A regional plant-protection service lends equipment to village growers' cooperatives whose plots are too small, steep or wet for a tractor. It needs a folding four-rotor crop-spraying drone that rides in a pickup, is made ready by one person at the field edge, and goes out many times a day.

The service buys under a framework tender. Bids are compared on price and on measured acceptance. District workshops do the repairs with ordinary hand tools, so a damaged arm must be exchangeable without soldering. The machine works in pesticide mist and dust at 0 to 40 °C and is rinsed with a hose every evening.

The service already owns the batteries. Each pack's body is 230 mm wide and 115 mm deep and drops in from above. Its overhanging head plugs down onto a sealed blade connector.

| Need | Target or limit |
|---|---|
| Yearly volume | 3,000 |
| Liquid carried | 16 L, 16 kg |
| Mass without battery | 13.8 kg |
| Battery | 14 cells, 51.8 V, 16 Ah, 7.3 kg |
| Folded size, nozzles included | 1.2 x 1.2 x 0.6 m |
| Greatest thrust | at least 1.7 times take-off weight |
| Hover with full tank, a fifth of the charge left | at least 6 min |
| Spray flow | at least 4 L/min |
| Treated swath | at least 4 m |
| Unfolding, folding, battery change | one person, no tools |
| Price without battery | US$ 4,500 |

The designer's answer:

**What each rotor has to lift**

My piece-by-piece sum gives 15.6 kg without battery, above the 13.8 kg asked, so I size for the heavier machine. 15.6 + 16 + 7.3 = 38.9 kg, or 38.9 x 9.81 / 4 = 95 N a rotor in hover and 191 N at twice the weight.

Hover power falls as the propeller grows. At 880 mm I estimate 4 N m at 3,040 rpm, which is 1,270 W at the shaft. With about 130 W of losses each rotor draws 1,400 / 51.8 = 27 A. Four draw 108 A, and four fifths of 16 Ah last 7.1 minutes. A 700 mm propeller would need 880 / 700 = 1.26 times the power and last 5.7 minutes, under the limit.

**A motor without a gearbox**

A small fast motor with a reducer would be lighter, but it adds gears and grease in a dusty place. I drive the propeller directly. A vented motor bears about 22 kPa of shear at its air gap for long. At 4.5 N m rated torque a 90 mm stator then needs 4.5 / (2π x 0.045² x 22,000) = 16 mm of length. I take 20 mm.

At 0.095 N m per ampere, hover takes 42 A of the winding's 48 A continuous, and 8 N m takes 84 A of its 90 A peak. The 80 A speed controller bears 120 A at peak. Two stainless 6901 bearings carry the shaft; the lower one takes the thrust.

Air enters through nine 7 mm holes under the pod, passes controller and windings, and leaves through the bell. It carries spray mist, so the controller is potted and the motor is ordered with resin-coated windings.

**Four arms round one frame**

Each arm is 582 mm from hinge to rotor. That leaves 335 mm between the closest propeller circles and about 130 mm from a blade tip to the nose. Folded downward, such arms would need hinges over 0.6 m high, above the height limit. Folded in mirrored pairs, two arms would share a side about 420 mm long and lie across each other. So all four fold the same way round, one to a side, and each motor lies beyond the next corner. The price is that every motor blocks its neighbour: all four arms must be eased out of their clips before any opens fully.

**Locking the hinge**

At 191 N the hinge sees 191 x 0.582 = 111 N m. The hinge bolt can't take that. Its two acetal bushes sit 24.6 mm apart, so each would bear 4.5 kN on 8 x 9 mm, or 63 MPa, about where acetal yields. The bolt is therefore only a pivot. The arm's root swings into an open trough on the corner, a half-round saddle closes it, and a sleeve with an M48 x 4 thread screws over both. An over-centre latch would be faster, but it has small joints to wear and clog. At 4 mm of pitch the sleeve takes about eight turns by hand.

The arm is a 35 x 32 mm carbon tube. Just outside the saddle it sees 191 N x 524 mm / 1,268 mm³ = 79 MPa.

**Where the price decides the structure**

A carbon frame would save mass, but each one is laid up by hand. At 3,000 machines a year and this price I use extruded aluminium tubes, 30 x 40 x 2 mm, sawn and drilled, and spend carbon only on the arms. They meet in die-cast A380 corners, 12,000 a year, with the hinge thread cast in. The die needs side cores for trough and cable tunnel. Each corner's plugs reach 78 mm into rail and beam, because a short plug would press harder on the thin walls. I estimate 143 MPa in the corner at 130 N m, against a yield of 160, still to be tested.

Price also settles the rest: ASA covers, nylon blades and nozzle bars are moulded, and pods are die cast with only their seats, fin edges and holes machined. Moulding and casting ask for draft and even walls, mostly 2.5 mm. The skids are bent 28 mm tube and hold the pumps 78 mm off the ground.

**Liquid in the middle, battery behind**

The tank hangs between the rails with its shoulders resting on them. Its centre is about 50 mm ahead of the frame's middle, and the battery's about 115 mm behind. Full, these nearly cancel: 16 x 50 against 7.3 x 115 kg mm. Empty, the balance moves back by about 36 mm, which the rear rotors carry.

The tank is blow moulded in HDPE, which resists the chemicals; rotational moulding is slow at this volume. Bolts go into blind bosses welded on outside, so no fixing pierces the 3 mm wall.

A spray boom would add mass and another fold. Instead a two-nozzle bar hangs under each rotor, in the downwash. Eight 110° tips at 2.7 bar give 8 x 0.56 = 4.5 L/min. One 5 L/min pump would have only a tenth in hand, so two share the work. Each needs 2.25 L/min x 2.7 bar = 10 W of hydraulic power from a 60 W unit.

**Blades that fold by hand**

Each blade turns on an M6 bolt that comes tight on a 12 mm sleeve, so tightening can't pinch the blade. A wave washer gives about 0.3 N m of drag to hold it folded. At 4,500 rpm the blade pulls 0.093 kg x 0.19 m x 471² = 3.9 kN. The eye's 220 mm² net section then sees 18 MPa on average. The peak beside the hole, and fatigue in damp nylon at 40 °C, have still to be worked out and proved in a spin test.

**Lines across the hinge**

Power leads, signal lead and hose run through the corner and up the tube, where three loose turns take up the movement of folding. A plug at the hinge would sit in the spray, so there is none. The power leads end in ring lugs on screw terminals in the tail, the signal lead in a plug in the nose, and a workshop removes an arm with its leads and without soldering.

**Putting it together**

Rails, beams and corners are joined first, then clips, skids and sensors. The tank is lowered in with its caps fitted, and pumps and plate go on from below. Complete arms are pinned on, then blades, boards and covers. The sump cap and its filter unscrew with the hoses on, because the outlet tee swivels.

**Check against the brief**

- Volume: the processes suit 3,000 a year.
- Liquid: met, about 16.9 L to the brim; the level switch reports empty with some 0.9 L left.
- Mass: missed, 15.6 kg against 13.8. Castings and metal frame are the price of the cost aim. I see no cheap way to save 1.8 kg, so the service must be asked whether it accepts 15.6 kg and what the stronger corners add.
- Battery: the 230 x 115 mm body fits, with 232 mm between the guide ribs and 128 mm front to back. The brief doesn't size the head, so its seat, latches and plug must be checked on one of the service's packs.
- Folded size: met, 0.88 x 1.03 x 0.52 m as parked, and about 1.0 x 1.05 m with the nozzle bars turned outward.
- Thrust: about twice the weight by estimate, to be tested with winding temperature.
- Hover: 7.1 minutes by estimate, to be tested.
- Flow: 4.5 L/min by the tips' rating, to be tested with the hoses.
- Swath: to be tested.
- No tools: arms, blades and battery need none as drawn, and the clips should let go at 50 to 85 N. Whether one person manages it all, also with grit in the threads, has to be tried.
- Arm exchange without soldering: met.
- Mist, dust, heat and rinsing: to be tested. The tail isn't sealed, so its live screw terminals first need covers against spray, which aren't in the model yet.
- Price: not costed. It decided the frame, castings and mouldings, but parts and labour must be added up against US$ 4,500 before a bid.

The corners have thin margins. Besides their stress, the first screw of each joint holds about 700 N by friction and sees some 640 N in hover by estimate, so at full thrust, with about 1,280 N, it slips. A corner needs a load test. One that breaks in flight drops the machine, so before that test it needs thicker walls and stronger screws, worked out for half as much again as full thrust, at some cost in mass. At that load the corner as drawn would see 1.5 x 143 = 215 MPa and its first screw about 1.5 x 2 x 640 = 1,920 N, so both miss.

Nothing senses a loose sleeve, so checking all four belongs to the pilot's routine. If one is forgotten, only the hinge bolt holds the arm and it can swing in flight, so each sleeve needs a switch that keeps the motors from starting until it is screwed home, but can't stop them in flight; that means four more leads and larger cable seals in the nose, where only one hole is free. Where each switch can sit, sealed and clear of the thread, has still to be worked out. The model that follows has neither these switches, nor the stronger corners, nor the covers for the terminals, and can't be released without all three.

design.py (build123d, millimetres) builds the pieces and their assembly, and ends with product, the parts list, where each made piece names the folder of its shop programs. Part 1 of 4:

FILE: design.py
"""Four-rotor crop sprayer of 16 L, folded, with its battery out. x points to the nose, y to the left."""

import functools
import math

from build123d import *


DRAFT = 1  # degrees, on cast and moulded walls
SHUT_OFF = 4  # degrees, where one half of a mould or die closes on the other
WALL = 2.5  # moulded shells
CORNER_R, ROOT_R = WALL / 2, 1  # in their inside corners, and at the roots of their ribs and bosses
CLEAR = {3: 3.4, 4: 4.5, 5: 5.5, 6: 6.6}  # ISO 273 clearance holes
TAPPING_D, TAPPING_PILOT, TAPPING_CLEAR = 3.5, 2.8, 3.9  # cover screws

# Frame
ARM_Z = 346
RAIL_W, RAIL_H, RAIL_WALL, RAIL_R = 30, 40, 2, 2
RAIL_Y, BEAM_X = 175, 210
DECK_Z, BELLY_Z = ARM_Z + RAIL_H / 2, ARM_Z - RAIL_H / 2
RAIL_START = 27  # from the middle of a corner to the end of a rail or beam
PLUG_END, PLUG_PLAY, PLUG_HEADROOM = 105, 0.15, 0.7  # a plug is screwed to the floor and the outer wall of its tube, and stays clear of the roof; in flight its toe bears on the floor
PLUG_SCREWS = ((34, 8), (62, -8))  # along the rail from the corner's middle, height
SOCKET_SCREW = 46
CHANNEL_SIDE, CHANNEL_FLOOR, CHANNEL_R = 9.5, -14.5, 4  # the cable way along each leg, open above and toward the frame's middle
SPINE_SIDE, SPINE_START, SPINE_END, SPINE_RAMP, TOE_TOP = 5.5, 22, 66, 16, 2  # a plug's wall is thick from its root to its last screw, then thins and falls to the toe
TUNNEL_START, TUNNEL_END, TUNNEL_SIDES, TUNNEL_MOUTH, TUNNEL_FLARE = -32, -21, (-17, 12), (-13, 7), 15  # the cables pass under a roof that ties both legs to the stub
TANK_BOLTS, TANK_BOLT_Z = (-14, 85), 337
CRUSH_D, CRUSH_L = 8, 28.2  # the sleeve that keeps a tank bolt from crushing the rail
RAIL_HOLES, RAIL_HOLE_D, RAIL_HOLE_Z = (-66, -48, -30, 30, 48, 66), 6, 9
FRAME_NUT_D, FRAME_NUT_L = 6, 10.5  # M4 rivet nuts, for the 2 mm walls are too thin to tap
CLIP_AT = 48  # the arm clip shares the screws at the far end of its rail or beam

# Arm hinge: the origin lies on the arm's axis beside the pin, x along the open arm
STUB_REACH = 30  # from the middle of the corner
PIN_SIDE, PIN_D, PIN_HOLE = 24, 8, 8.2
STUB_D, STUB_END, STUB_LEAD, THREAD_START = 47.4, 58, 2.4, 26
THREAD_D, THREAD_PITCH, THREAD_FLANK, THREAD_ROOT, NUT_CORE = 48, 4, 45, 43, 43.7  # ISO 965 M48 x 4, 8g on stub and saddle, 7H in the sleeve
LUG_R, LUG_TOP, LUG_FRONT = 10, 24.5, 20
TROUGH_R, TROUGH_BACK, TROUGH_LIP, TAIL_RELIEF = 17.6, -16, 11, 3
SADDLE_HALF, KNUCKLE_R, SADDLE_SCREWS, SADDLE_SEAT = 16.8, 8, (16, 44), 19.2  # the screws' heads lie below the thread's root
KEY_HOLE = 4.1  # the holes that clock the tube in its saddle and the pod on the tube
BUSH_D, BUSH_L, BUSH_FLANGE = 10, 10, 15
TUBE_D, TUBE_BORE, TUBE_START, TUBE_STOP = 35, 32, -4, 54
COLLAR_L, ROOT_END, ROOT_BORE = 8, 62, 22
ARM_L = 582  # from the pin to the rotor
SLEEVE_D, SLEEVE_L, SLEEVE_RIB, SLEEVE_RIBS, SLEEVE_PLAIN = 54, 58, 1.5, 14, 8
SLEEVE_POCKET, SLEEVE_RELIEF, SLEEVE_WEB, SLEEVE_BORE = 32, 6, 12, 35.2
SLEEVE_RING_D, SLEEVE_RING_L, SLEEVE_RING_AT = 38.3, 2.65, 5
CLIP_REACH, CLIP_W, CLIP_WALL, CLIP_BARB, CLIP_BASE, CLIP_SLANT = 93, 20, 4, 2, 4, 9  # the jaws let go at 50 to 85 N; the arm weighs 30 N here
CLIP_THROAT, CLIP_LIP, CLIP_FLARE = 10.5, 9, 30
LIMITER_D, LIMITER_L = 5.5, 4.8

# Motor pod: the origin lies where the rotor's axis meets the arm's
POD_R, POD_WALL, POD_RIM, POD_DRAFT = 50, 2.5, 13, 2
POD_DECK, DECK_T, DECK_DRAFT = 10, 2.5, 15  # the deck is sunk in the rim, and the coils' lower ends lie in it
CLAMP_END, CLAMP_R, CLAMP_GAP, CLAMP_BOSS = -95, 20.5, 0.6, 8
CLAMP_SCREWS = [(x, y) for x in (-86, -70) for y in (-24.5, 24.5)]
CHIN_END, CHIN_SIDE, CHIN_ANGLE, CHIN_KNEE, CHIN_DEPTH = -53.5, 49.5, 127, 10, 20  # fairs the pod into the clamp
PIP_X, PIP_D, ROTOR_TILT = -78, 4, 3  # the pip lies in a hole that is drilled at the rotor's tilt
PORT_R, PHASE_HOLE, PHASE_X, PHASE_D = 10, 15, -30, 4.5
TOWER_D, TOWER_BORE, TOWER_LOW, TOWER_TOP, TOWER_STOCK = 30, 21, 9, 34, 0.6
BEARING_BORE, BEARING_D, BEARING_W, BEARING_RING = 12, 24, 6, 15.8  # 6901
FIXED_SEAT, FLOATING_SEAT, PRELOAD_H = 23.995, 24.01, 1  # K6 below, which takes the thrust; G6 above, over a wave spring
STATOR_D, STATOR_Z, STATOR_L, STATOR_SLOTS, MAGNETS = 90, 14, 20, 36, 42
YOKE_R, YOKE_W, COIL_END = 29, 2.5, 2.5
SPIDER_L, SPIDER_WALL, SPOKES, SPOKE_W = 16, 2, 6, 3  # the stack comes on an open aluminium spider
BELL_D, RING_BORE, RING_LOW, RING_TOP = 98, 95, STATOR_Z, 37
BELL_TOP, BELL_T, BELL_LOW, BELL_RIM, BELL_BOSS_Z = 41, 3, 34.5, 44, 34.6
BELL_GRIP = 2  # the teeth are cast this much longer for the chuck, and faced back
VENTS, VENT_W, VENT_TOP = 16, 11, 39.5
VENT_START = 34  # each vent is the mouth of a channel that begins over the coils
SHAFT_D, SHAFT_HEAD, SHAFT_HEAD_L, SHAFT_LOW, SHAFT_TAP = 12.005, 16, 3, 9.3, 13  # k5
COVER_DEPTH, COVER_KNEE, COVER_FLOOR_R = 27, 15, 34
COVER_SCREWS = [(x, y) for x in (-21, 21) for y in (-30, 30)]
POD_DRILLED, POD_TAPPED, SEAT_LEAD = 8.3, 7.5, 0.5  # the holes are blind, so that no screw reaches the coils
ESC_X, ESC_Z, ESC_SIZE, ESC_SCREWS = 8, 0.6, (56, 40, 15), ((0, 26), (0, -26))
FINS, FIN_W, FIN_ENDS = (-16.5, -8, 0, 8, 16.5), 3.8, (-20, 38)  # the speed controller lies on their milled, bare edges with heat paste
INLET_D, INLET_R, INLETS = 7, 27, (0, 25, 80, 100, 150)  # the bell draws air in through the cover's floor
WINDOW_D, WINDOW_R, WINDOWS = 8, 39, (40, 76, 104, 139)  # and past controller and fins through the deck to the windings
HOSE_X, HOSE_HOLE = -32, 13
LENS_W, LENS_H, LENS_PROUD, LENS_PLAY = 50, 14, 0.4, 0.1
LENS_LUG_X, LENS_LUG_W, LENS_LUG_T, LENS_LUG_END = 44, 6, 2.2, -10  # hooks behind the cover's wall, and takes the gate
STEM_D, STEM_LOW_D, STEM_L, STEM_FLANGE, STEM_T, STEM_SCREW_R = 22, 18.5, 104, 44, 3, 16.5
STEM_BOSS, NUT_POCKET, NUT_POCKET_H = 8.5, 8.1, 4
BAR_HALF, BAR_W, BAR_H, BAR_DROP, BAR_SOCKET, BAR_PAD, PAD_T = 96, 20, 14, 42, 14, 12, 3
TEE_SIDE, TEE_SCREW, TEE_Z, NOZZLE_THREAD = 30, 19, 1, 10

# Propeller
PIVOT, EYE_R, EYE_T = 36, 18, 11  # the eye bears 3.9 kN at 4500 rpm on 220 mm2
EYE_GROOVE, EYE_WEB = (11.5, 14.5), 4  # cores the eye out
BLADE_SLEEVE, EYE_HOLE, BOLT_HOLE = 12, 12.2, 6.2  # the bolt comes tight on the sleeve
WASHER_D, WASHER_T, DRAG_H = 24, 0.5, 0.8  # a wave washer, fitted to this height, presses with 85 N for 0.3 N m of drag
PILOT_D, PILOT_L = BLADE_SLEEVE - 0.02, 1.2  # the sleeve is pressed into the hub
HUB_T, HUB_R, HUB_WAIST, HUB_END, HUB_SCREW = 8, 19.5, 18, 13, 10
PLATE_T, PLATE_WAIST, PLATE_R, PLATE_HOLE = 5, 15, 10.5, 8
EYE_Z = BELL_TOP + HUB_T + WASHER_T + EYE_T / 2
# station from the pivot, leading edge, trailing edge, pitch in degrees, thickness
BLADE_ROWS = ((6, 16, -16, 0, 6.2), (20, 17.5, -18.5, 3, 6.1), (35, 19, -23, 11, 5.8), (55, 21, -30, 18, 5.3), (80, 26, -41, 19.5, 4.7),
              (110, 28, -45, 17.5, 4.4), (145, 27, -43, 14.5, 4.3), (185, 25, -38, 11.5, 4.1), (230, 22, -33, 9.2, 3.8),
              (275, 19.5, -28, 7.4, 3.4), (320, 17, -23, 6, 3), (360, 14.5, -18.5, 5, 2.6), (388, 12, -15, 4.5, 2.3), (404, 8, -11, 4.5, 2))
BLADE_EDGE = 1  # blunt edges

# Skids
SKID_D, SKID_WALL, SKID_BEND, SKID_INSET, SKID_LEAN = 28, 1.5, 70, 10, 13.5
SOCKET_DEPTH, SOCKET_WALL, SOCKET_FLANGE, SOCKET_SEAT, SOCKET_BOLT, SOCKET_PAD = 40, 3, 6, 8, 30, 18.7

# Tank. A facet is three points on the left half, anticlockwise as seen from outside
TANK_WALL, TANK_EDGE, TANK_PART = 3, 14, 56
TANK_REAR, TANK_FRONT, TANK_HALF, BELLY_HALF, TANK_FLOOR = -50, 148, 194, 158, 160
TANK_TOP = (((22, 0, 478), (148, 0, 459), (22, 90, 478)),  # crown
            ((-50, 0, 444), (22, 0, 478), (22, 90, 478)),  # rear slope
            ((0, 110, 466), (100, 110, 466), (0, 194, 414)),  # shoulder
            ((148, 126, 400), (116, 194, 400), (148, 126, 450)))  # front corner
TANK_BELLY = (((0, 158, 250), (100, 158, 250), (0, 100, 160)),  # side chine
              ((146, 0, 250), (118, 0, 160), (146, 90, 250)),  # front chine
              ((146, 122, 200), (124, 158, 200), (146, 122, 300)))  # front corner
FLUTE_Y, FLUTE_W, FLUTE_DEPTH = 54, 62, 6
BOSS_D, BOSS_H, BOSS_FOOT, BOSS_THREAD = 14, 12, 20, 10.5
BEAD_Y, BEAD_H = RAIL_Y - RAIL_W / 2 - BOSS_H, 25  # a sunk bead behind each rail makes room for the bosses
FILLER_AT, FILLER_LEAN, FILLER_D, FILLER_MOUTH, FILLER_L = (TANK_PART, -182, 484), 28, 109, 89, 72
NECK_PITCH, NECK_THREAD, NECK_CREST, NECK_FLANK, NECK_PLAY, NECK_START = 5, 2.5, 1, 20, 0.6, -13.5
PORT_D, PORT_MOUTH, VENT_AT, SUMP_Z = 51, 38, (TANK_PART + 8, 58, 497), 139
CAP_D, CAP_H, CAP_CROWN, CAP_STUD, GASKET_T, GASKET_SET = 120, 18, 13, 10, 2, 1.6
PORT_CAP_D, PORT_CAP_H, PORT_CAP_HOLE = 62, 21, 12.5
TETHER_W, TETHER_T = 20, 2
BREATHER_D = 4
FLOOR_BOSSES = [(x, s * y) for x, y in ((-20, 26), (96, 42)) for s in (-1, 1)]

# Nose
NOSE_RIM, NOSE_EDGE = 389, 6
NOSE_PLAN = ((152, 198), (255, 187), (285, 117))
NOSE_TOP = (((157, 0, 456), (280, 0, 422), (157, 116, 456)),  # roof
            ((157, 116, 456), (280, 118, 422), (152, 190, 421)))  # shoulder
NOSE_LEAN = (2, 4, 8, 6)  # rear, side, cheek, front
NOSE_SLOT = (212, 22, 4, 7)  # place, length, height, above the rim
NOSE_POSTS = ((172, 146, 424), (246, 100, 416))
TRAY_FLANGE, TRAY_FLOOR_Y, TRAY_FLOOR_X, SEAL_T, SEAL_SET = 4, 128, 240, 1.5, 1
TRAY_SCREW, TRAY_SIDE_X = 101, 170  # along the beam, along the rails
GROMMET_AT, GROMMET_HOLE, GROMMET_LANES, GROMMET_R = (175, 108), 20, 8, 5.6
CONTROL_SIZE, CONTROL_X, CONTROL_HOLES, CONTROL_BOSS = (68, 88), 198, (29, 39), 9
DIPOLE_SIZE, DIPOLE_Y, DIPOLE_Z = (80, 10, 1), -50, (402, 388)  # the radio's antennas, inside the nose and the tail

# Battery surround
TAIL_RIM, TAIL_EDGE = 376, 6
TAIL_PLAN = ((-277, 168), (-236, 197), (-74, 198))
TAIL_TOP = (((-200, 0, 430), (-75, 0, 441), (-200, 139, 430)),  # roof
            ((-277, 0, 404), (-200, 0, 430), (-200, 139, 430)),  # rear slope
            ((-200, 141, 430), (-75, 141, 441), (-75, 197, 407)),  # shoulder
            ((-277, 141, 404), (-200, 141, 430), (-228, 197, 394)))  # rear shoulder
TAIL_LEAN = (3, 3, 3, 3)
TAIL_SLOT = (-127, 34, 4, 6)
WELL_HALF, WELL_REAR, WELL_R, WELL_LEAN = 124, -238, 26, 9
LEDGE_X, LEDGE_Z, LEDGE_SLOPE, RECESS_HALF, RECESS_REAR, RECESS_Z = -178, 383, 25, 66, -222, 380
ANTENNA_AT, ANTENNA_BOSS, ANTENNA_HOLE = (-185, 160, 438), 35, 10.5
TAIL_POSTS = ((-243, 112, 396), (-104, 150, 418))
TAIL_TRAY, BOARD_BOSS = (-255, -179, 150), 6
POWER_SIZE, POWER_X, POWER_Z, POWER_T, POWER_HOLES = (66, 192), -217, 370.5, 3, (28, 56)
CONNECTOR_X, CONNECTOR_L, CONNECTOR_W, CONNECTOR_SCREW, CONTACTS, CONTACT_PITCH = -201, 92, 20, 39, 12, 5.6
KEY_W, KEY_DEPTH, KEY_H = 44, 6, 18  # the block behind the contacts, which keys the battery
UPSTAND, PLUG_SEAL_W, PLUG_SEAL_T = 2, 4, 6  # keep what runs into the well off the power board
GUIDE_L, GUIDE_FACE, GUIDE_DEPTH, GUIDE_T, GUIDE_SCREW = 100, 123, 50, 3, 28
GUIDE_RIB, GUIDE_MOUTH, GUIDE_RAMP = 116, 126, 30  # half the width between the ribs and between the tops of their ramps

# Sensors and pumps
SHEET_T, BRACKET_SCREW, BRACKET_HALF, BRACKET_DROP, BRACKET_FACE = 2, 22, 66, 62, 16
RADAR_SIZE, RADAR_Y, RADAR_Z, RADAR_SCREW = (76, 44, 16), -24, -36, 26
CAMERA_SIZE, CAMERA_Y, CAMERA_SCREW = (40, 32, 24), 42, 12
PLATE_X, PLATE_HALF, PLATE_Z, SUMP_HOLE = (-44, 166), 112, TANK_FLOOR - BOSS_H, 72
PUMP_AXIS, PUMP_PORT, PUMP_INLET, PUMP_BARB, PUMP_OUTLET = -27, 42, -61, 22, 74
PUMP_AT, PUMP_FEET = (TANK_PART - PUMP_PORT, 76), (42, 27)
METER_AT, METER_SCREW, METER_BARB, GROUND_RADAR_X = (126, PUMP_AT[1]), 16, 28, 140


def tan(degrees):
    return math.tan(math.radians(degrees))


def both_sides(points):
    """A plan's left half, from tail to nose, and its mirror image."""
    return [*((x, -y) for x, y in points), *reversed(points)]


def polar(r, degrees):
    return r * math.cos(math.radians(degrees)), r * math.sin(math.radians(degrees))


def round_about(r, angles):
    """Points at these angles from x, and their mirror images."""
    return [polar(r, a) for a in sorted({side * angle for angle in angles for side in (1, -1)})]


def post(d, z0, z1, at=(0, 0), draft=DRAFT, mode=Mode.ADD):
    """A round boss or core pin, d across at z0, that narrows toward z1."""
    narrow = d / 2 - abs(z1 - z0) * tan(draft)
    with Locations((*at, (z0 + z1) / 2)):
        if draft:
            Cone(*((d / 2, narrow) if z1 > z0 else (narrow, d / 2)), abs(z1 - z0), mode=mode)
        else:
            Cylinder(d / 2, abs(z1 - z0), mode=mode)


def bore(d, start, way, length, mode=Mode.SUBTRACT):
    """A plain hole, or with Mode.ADD a plain pin."""
    add(Solid.make_cylinder(d / 2, length, Plane(start, z_dir=way)), mode=mode)


def blind_hole(d, drill, start, way, depth, thread):
    """A tapped hole that ends in the drill's point."""
    bore(d, start, way, thread)
    bore(drill, start, way, depth)
    floor = Vector(start) + Vector(way) * depth
    add(Solid.make_cone(drill / 2, 0, drill / 2 / tan(59), Plane(floor, z_dir=way)), mode=Mode.SUBTRACT)


def outline(points, radius=0):
    with BuildSketch() as sketch:
        area = sum(a[0] * b[1] - a[1] * b[0] for a, b in zip(points, [*points[1:], points[0]]))
        Polygon(*(points if area > 0 else points[::-1]), align=None)
        if radius:
            fillet(sketch.vertices(), radius)
    return sketch.sketch


def box(x0, x1, y0, y1, radius=0):
    return outline([(x0, y0), (x1, y0), (x1, y1), (x0, y1)], radius)


def slot(length, width, angle=0):
    with BuildSketch() as sketch:
        SlotOverall(length, width, rotation=angle)
    return sketch.sketch


def hexagon(across):
    with BuildSketch() as sketch:
        RegularPolygon(across / 2, 6, major_radius=False)
    return sketch.sketch


def drafted(plan, z0, z1, draft=DRAFT, mode=Mode.ADD):
    """The plan, true to size at z0, drawn toward z1 with draft."""
    extrude(Pos(0, 0, z0) * plan, abs(z1 - z0), dir=(0, 0, 1 if z1 > z0 else -1), taper=draft, mode=mode)


def parted(plan, half, draft=DRAFT):
    """The plan drawn both ways from a parting at z = 0."""
    with BuildPart() as block:
        drafted(plan, 0, half, draft)
        drafted(plan, 0, -half, draft)
    return block.part


def sharp_edges(part, inside=True):
    """The edges in a solid's inside corners, or on its outside ones; a blunt knee doesn't count."""
    first, found = {}, ShapeList()
    for face in part.faces():
        for edge in face.edges():
            other = first.setdefault(edge, face)
            if other is not face:
                a, b = face.normal_at(edge @ 0.5), other.normal_at(edge @ 0.5)
                if a.get_angle(b) > 35 and (a.cross(b).dot(edge % 0.5) < 0) == inside:
                    found.append(edge)
    return found


def gate_land(x, z, width, turn=0):
    """A flat pad on a drafted wall at x, which the gate is trimmed back to"""
    way = math.copysign(1, x)
    extrude(Rot(0, 0, turn) * Pos(0, 0, z) * box(x - way * 1.5, x + way * 0.1, -width / 2, width / 2), 3, dir=(0, 0, 1))


def turned(profile, mode=Mode.ADD):
    """Revolves a list of (radius, z) about Z."""
    revolve(Plane.XZ * outline(profile), Axis.Z, mode=mode)


def facet(a, b, c):
    return Plane(a, z_dir=(Vector(b) - Vector(a)).cross(Vector(c) - Vector(a)))


def walls(plan, z, leans):
    """The facets that stand on a plan's rear, left and front edges and lean inward."""
    points = [(plan[0][0], 0), *plan, (plan[-1][0], 0)]
    ways = [Vector(a[1] - b[1], b[0] - a[0], 0).normalized() for a, b in zip(points, points[1:])]
    return [Plane((*p, z), z_dir=way + Vector(0, 0, tan(lean))) for p, way, lean in zip(points, ways, leans)]


def faceted(planes, radius, inset=0):
    """A block cut to the facets and their mirror images, with all edges rounded; inset gives the room inside a wall."""
    with BuildPart() as block:
        Box(1200, 1200, 1200)
        for plane in planes:
            (x, y, z), (u, v, w) = plane.origin, plane.z_dir
            for side in (1, -1) if abs(v) > 1e-6 else (1,):
                split(bisect_by=Plane((x, side * y, z), z_dir=(u, side * v, w)).offset(-radius), keep=Keep.BOTTOM)
        offset(amount=radius - inset, kind=Kind.ARC)
    return block.part


# ---------------------------------------------------------------- frame

def member_holes(side_rail):
    """(place, way, diameter, depth) of every hole in a rail or beam. It lies along x with its outer face toward -y, and fits either side."""
    middle = BEAM_X if side_rail else RAIL_Y
    out, top, wall = -RAIL_W / 2, RAIL_H / 2, RAIL_WALL + 2
    holes = []
    for s in (-1, 1):
        holes += [((s * (middle - u), out, z), (0, 1, 0), CLEAR[4], wall) for u, z in PLUG_SCREWS]
        holes += [((s * (middle - SOCKET_SCREW), 0, -top), (0, 0, 1), CLEAR[5], wall)]
        if side_rail:
            holes += [((s * x, face * out, TANK_BOLT_Z - ARM_Z), (0, face, 0), d, wall) for x in TANK_BOLTS for face, d in ((1, CRUSH_D + 0.2), (-1, CLEAR[5]))]
            holes += [((s * x, 0, top), (0, 0, -1), FRAME_NUT_D, wall) for x in (TAIL_POSTS[1][0] - GUIDE_SCREW, TAIL_POSTS[1][0] + GUIDE_SCREW, TRAY_SIDE_X)]
        else:
            holes += [((s * u, v, top), (0, 0, -1), FRAME_NUT_D, wall) for u, v in ((TRAY_SCREW, 0), (CONNECTOR_SCREW, BEAM_X + CONNECTOR_X))]
            holes += [((s * BRACKET_SCREW, 0, -top), (0, 0, 1), FRAME_NUT_D, wall)]
    if side_rail:
        holes += [((x, out, RAIL_HOLE_Z), (0, 1, 0), RAIL_HOLE_D, wall) for x in RAIL_HOLES]
    return holes


def member(side_rail):
    with BuildPart() as tube:
        with BuildSketch(Plane.YZ):
            RectangleRounded(RAIL_W, RAIL_H, RAIL_R)
            Rectangle(RAIL_W - 2 * RAIL_WALL, RAIL_H - 2 * RAIL_WALL, mode=Mode.SUBTRACT)
        extrude(amount=(BEAM_X if side_rail else RAIL_Y) - RAIL_START, both=True)
        for at, way, d, depth in member_holes(side_rail):
            bore(d, at, way, depth)
    return tube.part


def make_side_rail():
    return member(True)


def make_cross_beam():
    return member(False)


def on_leg(u, v, side):
    """A point u along a corner's left (1) or right (-1) leg and v toward its outer face."""
    return (-STUB_REACH + (v - u) / math.sqrt(2), side * (u + v) / math.sqrt(2))


def elbow(length, half):
    """The plan of both legs."""
    return [on_leg(-half, half, 1), on_leg(length, half, 1), on_leg(length, -half, 1), on_leg(half, -half, 1), on_leg(length, -half, -1), on_leg(length, half, -1)]


def along_arm(d, x0, x1, y=0, mode=Mode.ADD):
    add(Solid.make_cylinder(d / 2, x1 - x0, Plane((x0, y, 0), x_dir=(0, 1, 1), z_dir=(1, 0, 0))), mode=mode)


@functools.cache
def thread_groove():
    """One turn of the 60 degree right-hand groove that stub and saddle share."""
    half = lambda r: THREAD_PITCH / 4 + (r - THREAD_FLANK / 2) * tan(30)
    out, root = THREAD_D / 2, THREAD_ROOT / 2
    section = [(out, -half(out)), (out, half(out)), (root, half(root)), (root, -half(root))]
    return Solid.sweep((Plane.XZ * outline(section)).face(), Helix(THREAD_PITCH, THREAD_PITCH, out, mode=Mode.PRIVATE).edge(), is_frenet=True)


def threaded_stub(start, seam):
    """A round from x = start with a chamfered end. Its groove runs out through that end, and a turn beyond the sleeve's mouth; the turns meet on the side (1: left) where there is no metal."""
    r, axis = STUB_D / 2, Plane((0, 0, 0), x_dir=(0, seam, 0), z_dir=(1, 0, 0))
    first = THREAD_START - THREAD_PITCH + (0 if seam > 0 else THREAD_PITCH / 2)
    with BuildPart() as stub:
        add(axis * round_part((0, start), (r, start), (r, STUB_END - STUB_LEAD), (r - STUB_LEAD - 1, STUB_END + 1), (0, STUB_END + 1)))
        for k in range(math.ceil((STUB_END + THREAD_PITCH / 2 - first) / THREAD_PITCH)):
            add(axis.offset(first + k * THREAD_PITCH) * thread_groove(), mode=Mode.SUBTRACT)
    return stub.part


def trough(x0, x1, deeper=0):
    """The room that the arm swings into, open to the left."""
    far, mouth = 70, TROUGH_R + 0.1
    with BuildPart() as room:
        with BuildSketch(Plane.YZ.offset(x0)):
            with BuildLine():
                Polyline((-deeper, mouth), (far, mouth + far * tan(DRAFT)), (far, -mouth - far * tan(DRAFT)), (-deeper, -mouth))
                ThreePointArc((-deeper, -mouth), (-deeper - TROUGH_R, 0), (-deeper, mouth))
            make_face()
        extrude(amount=x1 - x0)
    return room.part


@functools.cache
def corner_slide():
    """All that the side core takes out of the stub and from between the lugs."""
    with BuildPart() as room:
        add(trough(TROUGH_BACK - 30, LUG_FRONT - 2, TAIL_RELIEF))
        back = [(TROUGH_BACK + 0.5, -26), (TROUGH_BACK, 4), (TROUGH_BACK - 30, 34), (TROUGH_BACK - 30, 80), (LUG_FRONT - 1, 80), (LUG_FRONT - 3, -26)]
        extrude(outline(back), 40, both=True, mode=Mode.INTERSECT)
        add(trough(LUG_FRONT - 6, STUB_END + 10))
        extrude(outline([(LUG_FRONT + 1, TROUGH_LIP), (STUB_END + 10, TROUGH_LIP), (STUB_END + 10, 70), (LUG_FRONT - 1, 70)]), 30, both=True)
    return room.part


@functools.cache
def corner_channel():
    """The cable ways that the upper die half takes out: along both legs and in to the frame."""
    start, end = CHANNEL_SIDE - (TUNNEL_START + STUB_REACH) * math.sqrt(2), PLUG_END + 8
    wall = ((start, CHANNEL_SIDE), (SPINE_START, SPINE_SIDE), (SPINE_END, SPINE_SIDE), (SPINE_END + SPINE_RAMP, CHANNEL_SIDE), (end, CHANNEL_SIDE), (end, -RAIL_W))
    with BuildPart() as room:
        drafted(outline(both_sides([on_leg(u, v, 1) for u, v in wall]), CHANNEL_R), CHANNEL_FLOOR, LUG_TOP + 4, -DRAFT)
        for side in (1, -1):
            drafted(Pos(*on_leg(SOCKET_SCREW, 4, side)) * slot(18, 10, side * 45), CHANNEL_FLOOR - 1, CHANNEL_FLOOR + 5, 3 * DRAFT, Mode.SUBTRACT)
    return room.part


@functools.cache
def corner_tunnel():
    """The cable way out to the arm, which a second side core takes out toward the frame's middle."""
    half = -CHANNEL_FLOOR
    with BuildPart() as room:
        extrude(Plane.YZ.offset(TUNNEL_END) * box(*TUNNEL_SIDES, -half, half), PLUG_END + STUB_REACH, dir=(-1, 0, 0), taper=-DRAFT)
        split(bisect_by=Plane((TUNNEL_END, TUNNEL_MOUTH[1] + 1, 0), z_dir=(tan(TUNNEL_FLARE), 1, 0)), keep=Keep.BOTTOM)
        extrude(Plane.YZ.offset(TROUGH_BACK + 1) * box(*TUNNEL_MOUTH, 1 - half, half - 1, CHANNEL_R), TROUGH_BACK - TUNNEL_START, dir=(-1, 0, 0), taper=-2 * DRAFT)
    return room.part


def corner_holes():
    """(place, way, diameter, depth, tapped)"""
    holes = [((0, PIN_SIDE, LUG_TOP), (0, 0, -1), PIN_HOLE, 2 * LUG_TOP + 2, False)]
    for side in (1, -1):
        inward = (-math.sqrt(0.5), -side * math.sqrt(0.5), 0)
        holes += [((*on_leg(u, RAIL_W / 2 - RAIL_WALL, side), z), inward, 4, 11, True) for u, z in PLUG_SCREWS]
        holes += [((*on_leg(SOCKET_SCREW, 0, side), RAIL_WALL - RAIL_H / 2), (0, 0, 1), 5, 12, True)]
    return holes


def plug_end(side):
    """The end of a plug leans back below the parting, so that the die closes across the cable way there."""
    return Plane((*on_leg(PLUG_END, 0, side), 0), z_dir=(-math.sqrt(0.5), side * math.sqrt(0.5), -tan(SHUT_OFF)))


def corner_plugs():
    top = RAIL_H / 2 - RAIL_WALL - PLUG_HEADROOM
    fall = (top - TOE_TOP) / (PLUG_END - SPINE_END) * math.sqrt(0.5)
    toes = [Plane((*on_leg(SPINE_END, 0, side), top), z_dir=(-fall, side * fall, 1)) for side in (1, -1)]
    with BuildPart() as plugs:
        add(parted(outline(elbow(PLUG_END, RAIL_W / 2 - RAIL_WALL - PLUG_PLAY)), RAIL_H / 2 - RAIL_WALL - PLUG_PLAY))
        for plane in (Plane.XY.offset(top), *toes, plug_end(1), plug_end(-1)):
            split(bisect_by=plane, keep=Keep.BOTTOM)
    return plugs.part


def make_corner(machined=True):
    r, half = STUB_D / 2, RAIL_W / 2
    with BuildPart() as corner:
        add(threaded_stub(TROUGH_BACK - 2, 1))
        add(parted(box(TROUGH_BACK - 2, STUB_END, -30, 30), 30, 0.6 * DRAFT), mode=Mode.INTERSECT)
        with BuildSketch(mode=Mode.PRIVATE) as lugs:
            with BuildLine():
                CenterArc((0, PIN_SIDE), LUG_R, 0, 360)
                Polyline(on_leg(half + 4, half - 1, 1), (TROUGH_BACK - 2, -6), (LUG_FRONT, -6), (LUG_FRONT, 9))
            make_hull()
        add(parted(lugs.sketch, LUG_TOP))
        add(corner_slide(), mode=Mode.SUBTRACT)
        with BuildSketch(mode=Mode.PRIVATE) as body:
            add(outline(elbow(RAIL_START, half)))
            add(box(-STUB_REACH - 6, TROUGH_BACK + 0.5, -r - 0.5, 0))
        add(parted(body.sketch, RAIL_H / 2))
        add(corner_plugs())
        add(corner_slide() & trough(TROUGH_BACK, 0, TAIL_RELIEF + 1), mode=Mode.SUBTRACT)
        add(corner_channel(), mode=Mode.SUBTRACT)
        add(corner_tunnel(), mode=Mode.SUBTRACT)
        if machined:
            for at, way, d, depth, _ in corner_holes():
                bore(d, at, way, depth)
    return corner.part


SOCKET_AT = Pos(-STUB_REACH - SKID_INSET * math.sqrt(2), 0, -RAIL_H / 2) * Rot(0, -SKID_LEAN, 0)
SOCKET_FACE = Plane(SOCKET_AT.inverse() * Pos(0, 0, -RAIL_H / 2))


def socket_holes():
    """(place, way, diameter, depth) in the socket, whose z runs up the leg."""
    feet = [SOCKET_FACE.from_local_coords(on_leg(SOCKET_SCREW, 0, side)) for side in (1, -1)]
    return [*((tuple(p), tuple(-SOCKET_FACE.z_dir), CLEAR[5], SOCKET_FLANGE + 1) for p in feet), ((0, -20, -SOCKET_BOLT), (0, 1, 0), 5.2, 40)]


def make_skid_socket(machined=True):
    r, low = SKID_D / 2 + SOCKET_WALL + 1, -SOCKET_SEAT - SOCKET_DEPTH
    with BuildPart() as socket:
        with BuildSketch(mode=Mode.PRIVATE) as flange:
            with BuildLine():
                CenterArc((0, 0), r + 0.8, 0, 360)
                for (x, y, _), *_ in socket_holes()[:2]:
                    CenterArc((x, y), 7.5, 0, 360)
            make_hull()
        drafted(flange.sketch, 8, -15, 1.5 * DRAFT)
        split(bisect_by=SOCKET_FACE.offset(-SOCKET_FLANGE), keep=Keep.TOP)
        post(2 * r, 8, low)
        pad = SOCKET_PAD + (SOCKET_BOLT + 3) * tan(DRAFT)
        drafted(box(-6, 6, -pad, pad, 1), 8, -SOCKET_BOLT - 6)
        split(bisect_by=SOCKET_FACE, keep=Keep.BOTTOM)
        post(SKID_D + 1, low, -SOCKET_SEAT, draft=0.6 * DRAFT, mode=Mode.SUBTRACT)
        post(SKID_D - 3, 8, -SOCKET_SEAT - 0.5, draft=2 * DRAFT, mode=Mode.SUBTRACT)
        if machined:
            for at, way, d, depth in socket_holes():
                bore(d, at, way, depth)
    return socket.part


def corner_place(heading):
    x, y = (math.copysign(1, f(math.radians(heading))) for f in (math.cos, math.sin))
    return Pos(x * BEAM_X, y * RAIL_Y, ARM_Z) * Rot(0, 0, heading) * Pos(STUB_REACH, 0, 0)


def skid_path():
    """Top and foot of the right skid's rear leg, then foot and top of its front leg."""
    legs = []
    for heading in (-135, -45):
        leg = Plane(corner_place(heading) * SOCKET_AT)
        top = leg.origin - leg.z_dir * SOCKET_SEAT
        legs.append((top, top - leg.z_dir * ((top.Z - SKID_D / 2) / leg.z_dir.Z)))
    return [*legs[0], *reversed(legs[1])]


def skid_holes():
    legs = [Plane(corner_place(heading) * SOCKET_AT) for heading in (-135, -45)]
    return [(tuple(leg.from_local_coords((0, -SKID_D / 2, -SOCKET_BOLT))), tuple(leg.y_dir), 5.2, SKID_D + 2) for leg in legs]


def make_skid():
    points = skid_path()
    with BuildPart() as skid:
        with BuildLine() as path:
            FilletPolyline(*points, radius=SKID_BEND)
        with BuildSketch(Plane(points[0], z_dir=points[1] - points[0])):
            Circle(SKID_D / 2)
            Circle(SKID_D / 2 - SKID_WALL, mode=Mode.SUBTRACT)
        sweep(path=path.line)
        for at, way, d, depth in skid_holes():
            bore(d, Vector(at) - Vector(way), way, depth)
    return skid.part


CLIP_SCREWS = [(-z, CLIP_AT - u) for u, z in PLUG_SCREWS]
CLIP_SEAT = TUBE_D / 2 + 0.25
CLIP_OUT = CLIP_SEAT + CLIP_WALL + CLIP_W / 4 * tan(CLIP_SLANT)
JAW_X, JAW_Y = CLIP_REACH - 18, 9  # where the jaws leave the web, and bend


def make_arm_clip():
    """Its foot lies on x = 0, y points down and z runs along the rail. The seat is waisted, to take the arm at a slant."""
    r, out, half = CLIP_SEAT, CLIP_OUT, CLIP_W / 2
    with BuildPart() as clip:
        for side in (1, -1):
            post(2 * out, 0, side * half, (CLIP_REACH, 0))
        add(parted(outline([(CLIP_BASE - 1, 17), (CLIP_REACH - 18, 8), (CLIP_REACH - 18, -8), (CLIP_BASE - 1, -17)]), half))
        with BuildSketch(mode=Mode.PRIVATE) as windows:
            add([outline(both_sides(window)) for window in ([(4.5, 13.6), (34, 10)], [(37, 9.7), (CLIP_REACH - 18, 5.4)])])
            with Locations((CLIP_REACH, 0)):
                Circle(out, mode=Mode.SUBTRACT)
            fillet(windows.vertices(), 1)
        for window in windows.faces():
            add(parted(window, half + 1, -DRAFT), mode=Mode.SUBTRACT)
        barb, (run, rise) = TUBE_D / 2 - CLIP_BARB, polar(CLIP_LIP, CLIP_FLARE)
        for side in (1, -1):
            lip = Pos(CLIP_REACH + CLIP_THROAT, side * barb) * Rot(0, 0, side * CLIP_FLARE) * box(0, CLIP_LIP, -side, side * (CLIP_WALL - 0.5), 2)
            add(parted(lip, half))
        mouth = both_sides([(0, barb), (CLIP_THROAT, barb), (CLIP_THROAT + 2 * run, barb + 2 * rise)])
        add(parted(Pos(CLIP_REACH, 0) * outline(mouth), half + 1, -DRAFT), mode=Mode.SUBTRACT)
        add(parted(box(-2, CLIP_BASE + 0.3, -18, 18), 22))
        split(bisect_by=Plane.YZ, keep=Keep.TOP)
        with Locations((CLIP_REACH, 0, 0)):
            add(waist(r, half + 1), mode=Mode.SUBTRACT)
        for y, z in CLIP_SCREWS:
            add(Solid.make_cone(LIMITER_D / 2 + 0.15, LIMITER_D / 2 + 0.05, CLIP_BASE + 1, Plane((0, y, z), z_dir=(1, 0, 0))), mode=Mode.SUBTRACT)
    return clip.part


def waist(r, half):
    with BuildPart() as room:
        turned([(0, -half), (r + half * tan(CLIP_SLANT), -half), (r, 0), (r + half * tan(CLIP_SLANT), half), (0, half)])
    return room.part


# ---------------------------------------------------------------- arm

def make_hinge_saddle(machined=True):
    """Closes the stub's trough and its thread, and carries the knuckle."""
    with BuildPart() as saddle:
        add(threaded_stub(0, -1))
        add(parted(box(0, STUB_END, -30, 30), SADDLE_HALF), mode=Mode.INTERSECT)
        with BuildSketch(mode=Mode.PRIVATE) as knuckle:
            with Locations((0, PIN_SIDE)):
                Circle(KNUCKLE_R)
            add(outline([(-KNUCKLE_R + 2.5, 6), (-KNUCKLE_R + 2, PIN_SIDE - 2), (KNUCKLE_R - 1, PIN_SIDE - 2), (KNUCKLE_R, 6)]))
        add(parted(knuckle.sketch, SADDLE_HALF))
        split(bisect_by=Plane.XZ.offset(-8), keep=Keep.BOTTOM)
        along_arm(TUBE_D, -20, STUB_END + 2, mode=Mode.SUBTRACT)
        for x in SADDLE_SCREWS:
            add(Solid.make_cone(4, 4.2, 5, Plane((x, SADDLE_SEAT, 0), z_dir=(0, 1, 0))), mode=Mode.SUBTRACT)
            add(Solid.make_cone(KEY_HOLE / 2, KEY_HOLE / 2 + 0.2, 5, Plane((x, SADDLE_SEAT - 3, 0), z_dir=(0, 1, 0))), mode=Mode.SUBTRACT)
        if machined:
            bore(BUSH_D, (0, PIN_SIDE, -SADDLE_HALF), (0, 0, 1), 2 * SADDLE_HALF)
        else:
            for s in (1, -1):
                post(BUSH_D - 0.6, s * SADDLE_HALF, 0, (0, PIN_SIDE), 1.5 * DRAFT, Mode.SUBTRACT)
    return saddle.part


ROOT_PROFILE = ((ROOT_BORE / 2 + 1, TUBE_START - COLLAR_L), (TUBE_D / 2 - 0.5, TUBE_START - COLLAR_L), (TUBE_D / 2, TUBE_START - COLLAR_L + 0.5), (TUBE_D / 2, TUBE_START),
                (TUBE_BORE / 2 - 0.05, TUBE_START), (TUBE_BORE / 2 - 0.05, ROOT_END - 1), (TUBE_BORE / 2 - 1.05, ROOT_END), (ROOT_BORE / 2 + 1, ROOT_END),
                (ROOT_BORE / 2, ROOT_END - 1), (ROOT_BORE / 2, TUBE_START - COLLAR_L + 1))


def make_root_plug():
    """Bonded into the tube, along z; the saddle's screws go into it."""
    with BuildPart() as plug:
        turned(ROOT_PROFILE)
        for z in SADDLE_SCREWS:
            bore(4, (0, 0, z), (0, 1, 0), TUBE_D)
    return plug.part


def arm_tube(hand):
    """Hand 1 carries an anticlockwise rotor."""
    with BuildPart() as tube:
        with BuildSketch(Plane.YZ.offset(TUBE_START)):
            Circle(TUBE_D / 2)
            Circle(TUBE_BORE / 2, mode=Mode.SUBTRACT)
        extrude(amount=ARM_L - TUBE_STOP - TUBE_START)
        for x in SADDLE_SCREWS:
            bore(KEY_HOLE, (x, 0, 0), (0, 1, 0), TUBE_D)
        bore(KEY_HOLE, (ARM_L + PIP_X, 0, 0), (0, hand * tan(ROTOR_TILT), -1), TUBE_D)
    return tube.part


def make_arm_tube_ccw():
    return arm_tube(1)


def make_arm_tube_cw():
    return arm_tube(-1)


def sleeve_section():
    """Corners of the fluted extrusion."""
    r, pitch = SLEEVE_D / 2, 360 / SLEEVE_RIBS
    tooth = ((r, -0.5), (r, -0.29), (r + SLEEVE_RIB, -0.19), (r + SLEEVE_RIB, 0.19), (r, 0.29))
    return [(radius * math.cos(math.radians((k + f) * pitch)), radius * math.sin(math.radians((k + f) * pitch))) for k in range(SLEEVE_RIBS) for radius, f in tooth]


def make_lock_sleeve():
    """Along z, with its threaded mouth at z = 0. Its web slides on the tube, carries the O-ring and stops on the stub."""
    r, thread, guide, plain = SLEEVE_D / 2, THREAD_D / 2, SLEEVE_BORE / 2, SLEEVE_L - SLEEVE_PLAIN
    ring_z = SLEEVE_POCKET + SLEEVE_RING_AT
    with BuildPart() as sleeve:
        extrude(outline(sleeve_section()), SLEEVE_L)
        turned([(r + 3, plain), (r - 0.5, plain), (r - 0.5, SLEEVE_L - 1), (r - 1.5, SLEEVE_L), (r + 3, SLEEVE_L)], Mode.SUBTRACT)
        turned([(0, 0), (thread + 0.5, 0), (thread, 0.5), (thread, SLEEVE_POCKET - SLEEVE_RELIEF), (thread + 0.2, SLEEVE_POCKET - SLEEVE_RELIEF), (thread + 0.2, SLEEVE_POCKET),
                (guide + 0.5, SLEEVE_POCKET), (guide, SLEEVE_POCKET + 0.5), (guide, ring_z), (SLEEVE_RING_D / 2, ring_z), (SLEEVE_RING_D / 2, ring_z + SLEEVE_RING_L), (guide, ring_z + SLEEVE_RING_L),
                (guide, SLEEVE_POCKET + SLEEVE_WEB), (thread, SLEEVE_POCKET + SLEEVE_WEB), (thread, SLEEVE_L), (0, SLEEVE_L)], Mode.SUBTRACT)
    return sleeve.part


# ---------------------------------------------------------------- motor

def half_pipe(front):
    """The upper half of the tube clamp, with its four screw bosses."""
    with BuildPart() as pipe:
        along_arm(2 * CLAMP_R, CLAMP_END - 1, front + 1)
        drafted(box(CLAMP_END, front, -30, 30), 0, 30, POD_DRAFT, Mode.INTERSECT)
        drafted(box(CLAMP_END + 2, CLAMP_SCREWS[-1][0] + 7, -27, 27, 3), 0, 3.5, POD_DRAFT)
        for x, y in CLAMP_SCREWS:
            drafted(Pos(x, y * 0.86) * slot(17, 10, 90), 0, CLAMP_BOSS, POD_DRAFT)
        split(bisect_by=Plane.XY.offset(CLAMP_GAP), keep=Keep.TOP)
    return pipe.part


def tube_seat(front):
    with BuildPart() as room:
        along_arm(TUBE_D, CLAMP_END - 5, front + 2)
        drafted(box(CLAMP_END - 10, front + 0.6, -30, 30), -1, 30, POD_DRAFT, Mode.INTERSECT)
    return room.part


def chin_plan(inset):
    """Runs from the end of the tube clamp to the pod's round."""
    u, v = polar(1, CHIN_ANGLE)
    return outline(both_sides([(x, (CHIN_SIDE - inset - u * x) / v) for x in (CHIN_END + 1.6 * inset, -POD_R / 2)]), 3)


def lens_window(play=0):
    """An oval across the seam between pod and cover."""
    with BuildPart() as window:
        extrude(Plane.YZ.offset(POD_R - 11) * slot(LENS_W - 2 * play, LENS_H - 2 * play), 20, dir=(1, 0, 0))
    return window.part


def lead_port():
    """The leads' way from the tube into the pod, under its deck."""
    with BuildPart() as port:
        along_arm(2 * PORT_R, -TUBE_STOP - 1, -POD_R + 8)
        split(bisect_by=Plane.XY.offset(POD_DECK - DECK_T), keep=Keep.BOTTOM)
    return port.part

def make_motor_pod(machined=True):
    stock, under, seat = 0 if machined else TOWER_STOCK, POD_DECK - DECK_T, ESC_Z if machined else 0
    with BuildPart() as pod:
        post(2 * POD_R, 0, POD_RIM, draft=POD_DRAFT)
        drafted(chin_plan(0), 0, POD_RIM, POD_DRAFT)
        add(half_pipe(-POD_R + 8))
        post(2 * POD_R + 2, 30, POD_RIM, draft=POD_DRAFT / 2, mode=Mode.SUBTRACT)
        post(STATOR_D, POD_RIM, POD_DECK, draft=DECK_DRAFT, mode=Mode.SUBTRACT)
        post(2 * (POD_R - POD_WALL), 0, under, draft=POD_DRAFT, mode=Mode.SUBTRACT)
        drafted(chin_plan(POD_WALL), 0, under, POD_DRAFT, Mode.SUBTRACT)
        gate_land(POD_R, 0, 8, 90)
        add(lens_window(), mode=Mode.SUBTRACT)
        add(tube_seat(-TUBE_STOP), mode=Mode.SUBTRACT)
        add(lead_port(), mode=Mode.SUBTRACT)
        post(TOWER_D + 6, POD_DECK, STATOR_Z, draft=POD_DRAFT)
        post(TOWER_D + 2 * stock + 0.8 * bool(stock), STATOR_Z, TOWER_TOP, draft=1.5 * DRAFT * bool(stock))
        for at in COVER_SCREWS:
            post(7.6, under, 0, at, POD_DRAFT)
        for at in ESC_SCREWS:
            post(7.6, under, seat, at, POD_DRAFT)
        for y in FINS:
            drafted(box(*FIN_ENDS, y - FIN_W / 2, y + FIN_W / 2), under + 0.5, seat, POD_DRAFT)
        with BuildPart(mode=Mode.PRIVATE) as rib:
            drafted(box(TOWER_D / 2 - 1, POD_R - 1.5, -1.6, 1.6), under + 0.5, under - 5, POD_DRAFT)
        for angle in (150, -150):
            add(rib.part, rotation=(0, 0, angle))
        post(TOWER_D - 1, 0, TOWER_LOW, draft=POD_DRAFT, mode=Mode.SUBTRACT)
        post(PHASE_HOLE, POD_DECK, under, (PHASE_X, 0), POD_DRAFT, Mode.SUBTRACT)
        for at in round_about(WINDOW_R, WINDOWS):
            post(WINDOW_D, POD_DECK, under, at, POD_DRAFT, Mode.SUBTRACT)
        middle = (TOWER_LOW + TOWER_TOP) / 2
        for end, d, depth in ((TOWER_TOP, FLOATING_SEAT, stock - BEARING_W - PRELOAD_H), (TOWER_LOW, FIXED_SEAT, BEARING_W - stock)):
            post(TOWER_BORE + 0.8, end, middle, draft=POD_DRAFT, mode=Mode.SUBTRACT)
            post(d - 2 * stock, end, end + depth, draft=POD_DRAFT * bool(stock), mode=Mode.SUBTRACT)
        if machined:
            for at in CLAMP_SCREWS:
                bore(CLEAR[4], (*at, 0), (0, 0, 1), CLAMP_BOSS)
            for at in (*COVER_SCREWS, *ESC_SCREWS):
                blind_hole(3, 2.5, (*at, 0), (0, 0, 1), POD_DRILLED, POD_TAPPED)
            for end, inward in ((TOWER_TOP, -1), (TOWER_LOW, 1)):
                post(BEARING_D + 2 * SEAT_LEAD, end, end + inward * SEAT_LEAD, draft=45, mode=Mode.SUBTRACT)
    return pod.part


def make_pod_clamp(machined=True):
    """The lower half of the tube clamp, drawn upside down."""
    with BuildPart() as clamp:
        add(half_pipe(-TUBE_STOP - 1))
        along_arm(TUBE_D, CLAMP_END - 5, 0, mode=Mode.SUBTRACT)
        post(PIP_D, TUBE_D / 2 + 0.5, TUBE_D / 2 - 2, (PIP_X, 0), 3 * DRAFT)
        if machined:
            for at in CLAMP_SCREWS:
                bore(4, (*at, 0), (0, 0, 1), CLAMP_BOSS)
    return clamp.part


@functools.cache
def bowl(inset=0):
    r, (u, v) = POD_R - inset, polar(1, CHIN_ANGLE)
    side = Vector(u, v, 0) * CHIN_SIDE
    chin = [Plane(side, z_dir=(u, v, -tan(3))), Plane(side - Vector(0, 0, CHIN_KNEE), z_dir=(u, v, -1)), Plane((CHIN_END, 0, 0), z_dir=(-1, 0, -tan(3))),
            Plane((-POD_R / 2, 0, 0), z_dir=(1, 0, 0)), Plane((0, 0, -CHIN_DEPTH), z_dir=(0, 0, -1)), Plane((0, 0, 10), z_dir=(0, 0, 1))]
    with BuildPart() as form:
        turned([(0, 0), (r, 0), (r - COVER_KNEE * tan(3), -COVER_KNEE + inset * 0.45), (COVER_FLOOR_R - inset * 0.35, inset - COVER_DEPTH), (0, inset - COVER_DEPTH)])
        fillet(form.edges().filter_by(GeomType.CIRCLE).sort_by(Axis.Z)[:2], 7 - inset)
        add(faceted(chin, 4, inset))
        split(bisect_by=Plane.XY, keep=Keep.BOTTOM)
    return form.part


def stem_screws():
    """On the ribs that tie the cover's pillars together."""
    return [(STEM_SCREW_R * x / math.hypot(x, y), STEM_SCREW_R * y / math.hypot(x, y)) for x, y in COVER_SCREWS]


def pillar(at, low, high, d=12):
    """A hollow pillar that a screw goes up from below."""
    post(d + 2 * (high - low) * tan(DRAFT / 2), low, high, at, DRAFT / 2)


def pillar_hole(at, low, high, d=12, hole=TAPPING_CLEAR):
    post(d - 4 + 2 * (high - low) * tan(DRAFT / 2), low, high - WALL, at, DRAFT / 2, Mode.SUBTRACT)
    post(hole, high - WALL, high, at, 0, Mode.SUBTRACT)


def hose_way():
    with BuildPart() as room:
        post(HOSE_HOLE + 0.5, -COVER_DEPTH - 1, WALL + 6 - COVER_DEPTH, (HOSE_X, 0), SHUT_OFF)
    return room.part


def make_pod_cover():
    floor = WALL - COVER_DEPTH
    with BuildPart() as cover:
        for at in COVER_SCREWS:
            pillar(at, -COVER_DEPTH, 0, 10.4)
        for at in stem_screws():
            post(7.4, floor - 1, floor + STEM_BOSS, at)
        for x, y in COVER_SCREWS[:2]:
            drafted(slot(2 * math.hypot(x, y), 2, math.degrees(math.atan2(y, x))), floor - 1, floor + STEM_BOSS - 0.5)
        add(bowl(WALL / 2), mode=Mode.INTERSECT)
        add(bowl() - bowl(WALL))
        for at in COVER_SCREWS:
            pillar_hole(at, -COVER_DEPTH - 1, 0, 10.4, CLEAR[3])
        for at in stem_screws():
            post(TAPPING_PILOT + 0.15, -COVER_DEPTH, floor + STEM_BOSS, at, DRAFT / 2, Mode.SUBTRACT)
        add(hose_way(), mode=Mode.SUBTRACT)
        for at in round_about(INLET_R, INLETS):
            post(INLET_D, -COVER_DEPTH, floor, at, 0, Mode.SUBTRACT)
        along_arm(2 * PORT_R, CHIN_END - 2, -POD_R + 8, mode=Mode.SUBTRACT)
        add(lens_window(), mode=Mode.SUBTRACT)
    return cover.part


def make_lamp_lens():
    with BuildPart() as lens:
        add(Rot(0, 0, 180) * ring(2 * (POD_R + LENS_PROUD), 2 * (POD_R + LENS_PROUD - WALL), -LENS_H, LENS_H))
        add(lens_window(LENS_PLAY), mode=Mode.INTERSECT)
        low, root = LENS_PLAY - LENS_H / 2, POD_R - 1
        extrude(Plane.YZ.offset(root) * box(-LENS_LUG_W / 2, LENS_LUG_W / 2, LENS_LUG_END, low + LENS_LUG_T), root - LENS_LUG_X, dir=(-1, 0, 0), taper=DRAFT)
        drafted(box(LENS_LUG_X + LENS_LUG_T, POD_R, -LENS_LUG_W, LENS_LUG_W), low, LENS_LUG_END - 1, 0, Mode.SUBTRACT)
    return lens.part


HUB_SCREWS = [(x, y) for x in (-HUB_SCREW, HUB_SCREW) for y in (-HUB_SCREW, HUB_SCREW)]
BELL_BORE, BELL_SPIGOT, BELL_EDGE = BEARING_BORE - 0.02, RING_BORE - 0.06, 0.6  # pressed on the shaft and bonded in the ring


def make_bell(machined=True):
    """A disc, ribbed inside the coils, whose rim is a ring of teeth; the channels between them pump the cooling air over the coils."""
    r, under, stock = BELL_D / 2, BELL_TOP - BELL_T, 0 if machined else TOWER_STOCK
    bore_r, spigot, nose, tips = BELL_BORE / 2, BELL_SPIGOT / 2, BEARING_RING / 2, BELL_LOW - BELL_GRIP
    with BuildPart() as bell:
        if machined:
            outside = [(bore_r, BELL_TOP - 0.5), (bore_r + 0.5, BELL_TOP), (r - BELL_EDGE, BELL_TOP), (r, BELL_TOP - BELL_EDGE), (r, RING_TOP), (spigot, RING_TOP),
                       (spigot, BELL_LOW + 0.5), (spigot - 0.5, BELL_LOW)]
        else:
            outside = [(bore_r - stock, BELL_TOP + stock), (r + 0.4, BELL_TOP + stock), (r + stock, VENT_TOP), (r + 0.4, RING_TOP - stock), (spigot + stock, RING_TOP - stock),
                       (spigot + 0.4, tips), (BELL_RIM + 1.2, tips)]
        hub = [(nose + 0.6, BELL_BOSS_Z), (nose, TOWER_TOP), (nose - stock, TOWER_TOP - stock), (bore_r - 0.6 * stock, TOWER_TOP - stock)]
        turned([*outside, (BELL_RIM + 1, BELL_LOW), (BELL_RIM - 1, under), (nose + 2.5, under), (nose + 2, BELL_BOSS_Z), *dict.fromkeys(hub)])
        for at in HUB_SCREWS:
            post(9.4, under, BELL_BOSS_Z, at, 3 * DRAFT)
        with BuildPart(mode=Mode.PRIVATE) as rib:
            drafted(box(nose, YOKE_R - 0.5, -1.3, 1.3), under, under - 2.5, 3 * DRAFT)
        with PolarLocations(0, VENTS // 2):
            add(rib.part)
        with BuildPart(mode=Mode.PRIVATE) as vent:
            drafted(box(VENT_START, r + 4, -VENT_W / 2, VENT_W / 2), tips, VENT_TOP, POD_DRAFT)
        with PolarLocations(0, VENTS, start_angle=180 / VENTS):
            add(vent.part, mode=Mode.SUBTRACT)
        if machined:
            for at in HUB_SCREWS:
                bore(4, (*at, BELL_TOP), (0, 0, -1), BELL_TOP - BELL_BOSS_Z)
    return bell.part


SHAFT_PROFILE = ((0, SHAFT_LOW), (SHAFT_D / 2 - 0.5, SHAFT_LOW), (SHAFT_D / 2, SHAFT_LOW + 0.5), (SHAFT_D / 2, BELL_TOP), (SHAFT_HEAD / 2 - 0.02, BELL_TOP),
                 (SHAFT_HEAD / 2 - 0.02, BELL_TOP + SHAFT_HEAD_L - 0.5), (SHAFT_HEAD / 2 - 0.52, BELL_TOP + SHAFT_HEAD_L), (0, BELL_TOP + SHAFT_HEAD_L))


def make_motor_shaft():
    with BuildPart() as shaft:
        turned(SHAFT_PROFILE)
        blind_hole(5, 4.2, (0, 0, SHAFT_LOW), (0, 0, 1), SHAFT_TAP + 3, SHAFT_TAP)
    return shaft.part


def ring(d, bore_d, z0, z1):
    with BuildPart() as part:
        with BuildSketch(Plane.XY.offset(z0)):
            Circle(d / 2)
            Circle(bore_d / 2, mode=Mode.SUBTRACT)
        extrude(amount=z1 - z0)
    return part.part


SPACER_D, SPACER_BORE, SPACER_L = 15, 12.2, TOWER_TOP - TOWER_LOW - 2 * BEARING_W


def make_bearing_spacer():
    return ring(SPACER_D, SPACER_BORE, 0, SPACER_L)


def dog_bone(middle, waist_w, eye):
    with BuildSketch() as plan:
        Rectangle(2 * PIVOT, waist_w)
        Circle(middle)
        with Locations((-PIVOT, 0), (PIVOT, 0)):
            Circle(eye)
        fillet(plan.vertices().filter_by(lambda v: abs(abs(v.Y) - waist_w / 2) < 0.01), 4.5)
    return plan.sketch


def make_hub_bar():
    with BuildPart() as hub:
        extrude(dog_bone(HUB_R, HUB_WAIST, HUB_END), HUB_T)
        bore(SHAFT_HEAD, (0, 0, 0), (0, 0, 1), HUB_T)
        chamfer(hub.edges(Select.LAST).filter_by(GeomType.CIRCLE).sort_by(Axis.Z)[0], 0.5)
        for x in (-PIVOT, PIVOT):
            bore(6, (x, 0, 0), (0, 0, 1), HUB_T)
            bore(PILOT_D, (x, 0, HUB_T), (0, 0, -1), PILOT_L)
        for at in HUB_SCREWS:
            bore(CLEAR[4], (*at, 0), (0, 0, 1), HUB_T)
    return hub.part


def make_clamp_plate():
    with BuildPart() as plate:
        extrude(dog_bone(PLATE_R, PLATE_WAIST, HUB_END), PLATE_T)
        for x in (-PIVOT, PIVOT):
            bore(BOLT_HOLE, (x, 0, 0), (0, 0, 1), PLATE_T)
        bore(PLATE_HOLE, (0, 0, 0), (0, 0, 1), PLATE_T)
    return plate.part


BLADE_KNOTS = [0, 1, 2.2, 3.6, 5.2, 7, 8.8]


def mean_line(row):
    """Points from the leading to the trailing edge, with the half thickness there."""
    x, lead, trail, pitch, thick = row
    chord, flat = lead - trail, max(0, 1 - x / 35)
    shape = ((0, 0), (0.05, 0.5), (0.15, 0.86), (0.3, 1), (0.5, 0.88), (0.75, 0.5), (1, 0))
    points = []
    for f, share in shape:
        y = lead - f * chord
        share = share * (1 - flat) + flat * (4 * f * (1 - f)) ** 0.45
        points.append((y, y * tan(pitch) + (1 - flat) * 0.12 * chord * f * (1 - f), BLADE_EDGE / 2 + share * (thick - BLADE_EDGE) / 2))
    return points


def blade(hand):
    """Along x from its pivot; hand 1 turns anticlockwise."""
    sections = []
    for row in BLADE_ROWS:
        upper, lower = ([Vector(row[0], hand * y, z + side * half) for y, z, half in mean_line(row)] for side in (1, -1))
        sections.append(Face(Wire([Edge.make_spline(upper, parameters=BLADE_KNOTS), Edge.make_line(upper[-1], lower[-1]),
                                   Edge.make_spline(lower, parameters=BLADE_KNOTS), Edge.make_line(lower[0], upper[0])])))
    with BuildPart() as part:
        loft(sections)
        for side in (1, -1):
            post(2 * EYE_R, 0, side * EYE_T / 2, draft=2 * DRAFT)
            (inner, outer), top, web = EYE_GROOVE, side * EYE_T / 2, side * EYE_WEB / 2
            turned([(inner, top), (outer, top), (outer - 0.2, web), (inner + 0.2, web)], Mode.SUBTRACT)
        bore(EYE_HOLE, (0, 0, -EYE_T), (0, 0, 1), 2 * EYE_T)
    return part.part


def make_blade_ccw():
    return blade(1)


def make_blade_cw():
    return blade(-1)


# ---------------------------------------------------------------- nozzles

def make_nozzle_stem():
    """Hangs from z = 0; a funnel leads a nut into the tight pocket in its foot."""
    foot = -STEM_L + STEM_T
    with BuildPart() as stem:
        turned([(0, 0), (STEM_FLANGE / 2, 0), (STEM_FLANGE / 2 - STEM_T * tan(DRAFT), -STEM_T), (STEM_D / 2 + 1, -STEM_T), (STEM_D / 2, -STEM_T - 1), (STEM_LOW_D / 2, -STEM_L), (0, -STEM_L)])
        mouth = foot + NUT_POCKET_H
        turned([(0, 0), (STEM_D / 2 - WALL, 0), (STEM_LOW_D / 2 - WALL, mouth + 2.5), (NUT_POCKET / 2 - 0.3, mouth - 1), (0, mouth - 1)], Mode.SUBTRACT)
        drafted(hexagon(NUT_POCKET), mouth + 0.5, foot, DRAFT, Mode.SUBTRACT)
        post(CLEAR[5], -STEM_L, foot, draft=0, mode=Mode.SUBTRACT)
        for at in stem_screws():
            post(TAPPING_CLEAR, -STEM_T, 0, at, 0, Mode.SUBTRACT)
    return stem.part


def bar_side(inset, depth):
    """The bar seen from the side, to that depth under its top."""
    knee, pad = BAR_HALF - BAR_PAD, BAR_HALF + 30
    top = [(-pad, -BAR_DROP), (-knee, -BAR_DROP), (-12, 0), (12, 0), (knee, -BAR_DROP), (pad, -BAR_DROP)]
    return Plane.XZ * outline([*((x, z - inset) for x, z in top), *((x, z - depth) for x, z in reversed(top))])


def bar_form(inset, depth):
    with BuildPart() as form:
        drafted(slot(2 * (BAR_HALF + 11 - inset), BAR_W + 2.5 - 2 * inset), -BAR_DROP - BAR_H - 12, 1)
        extrude(bar_side(inset * PAD_T / WALL, depth), BAR_W, both=True, mode=Mode.INTERSECT)
    return form.part
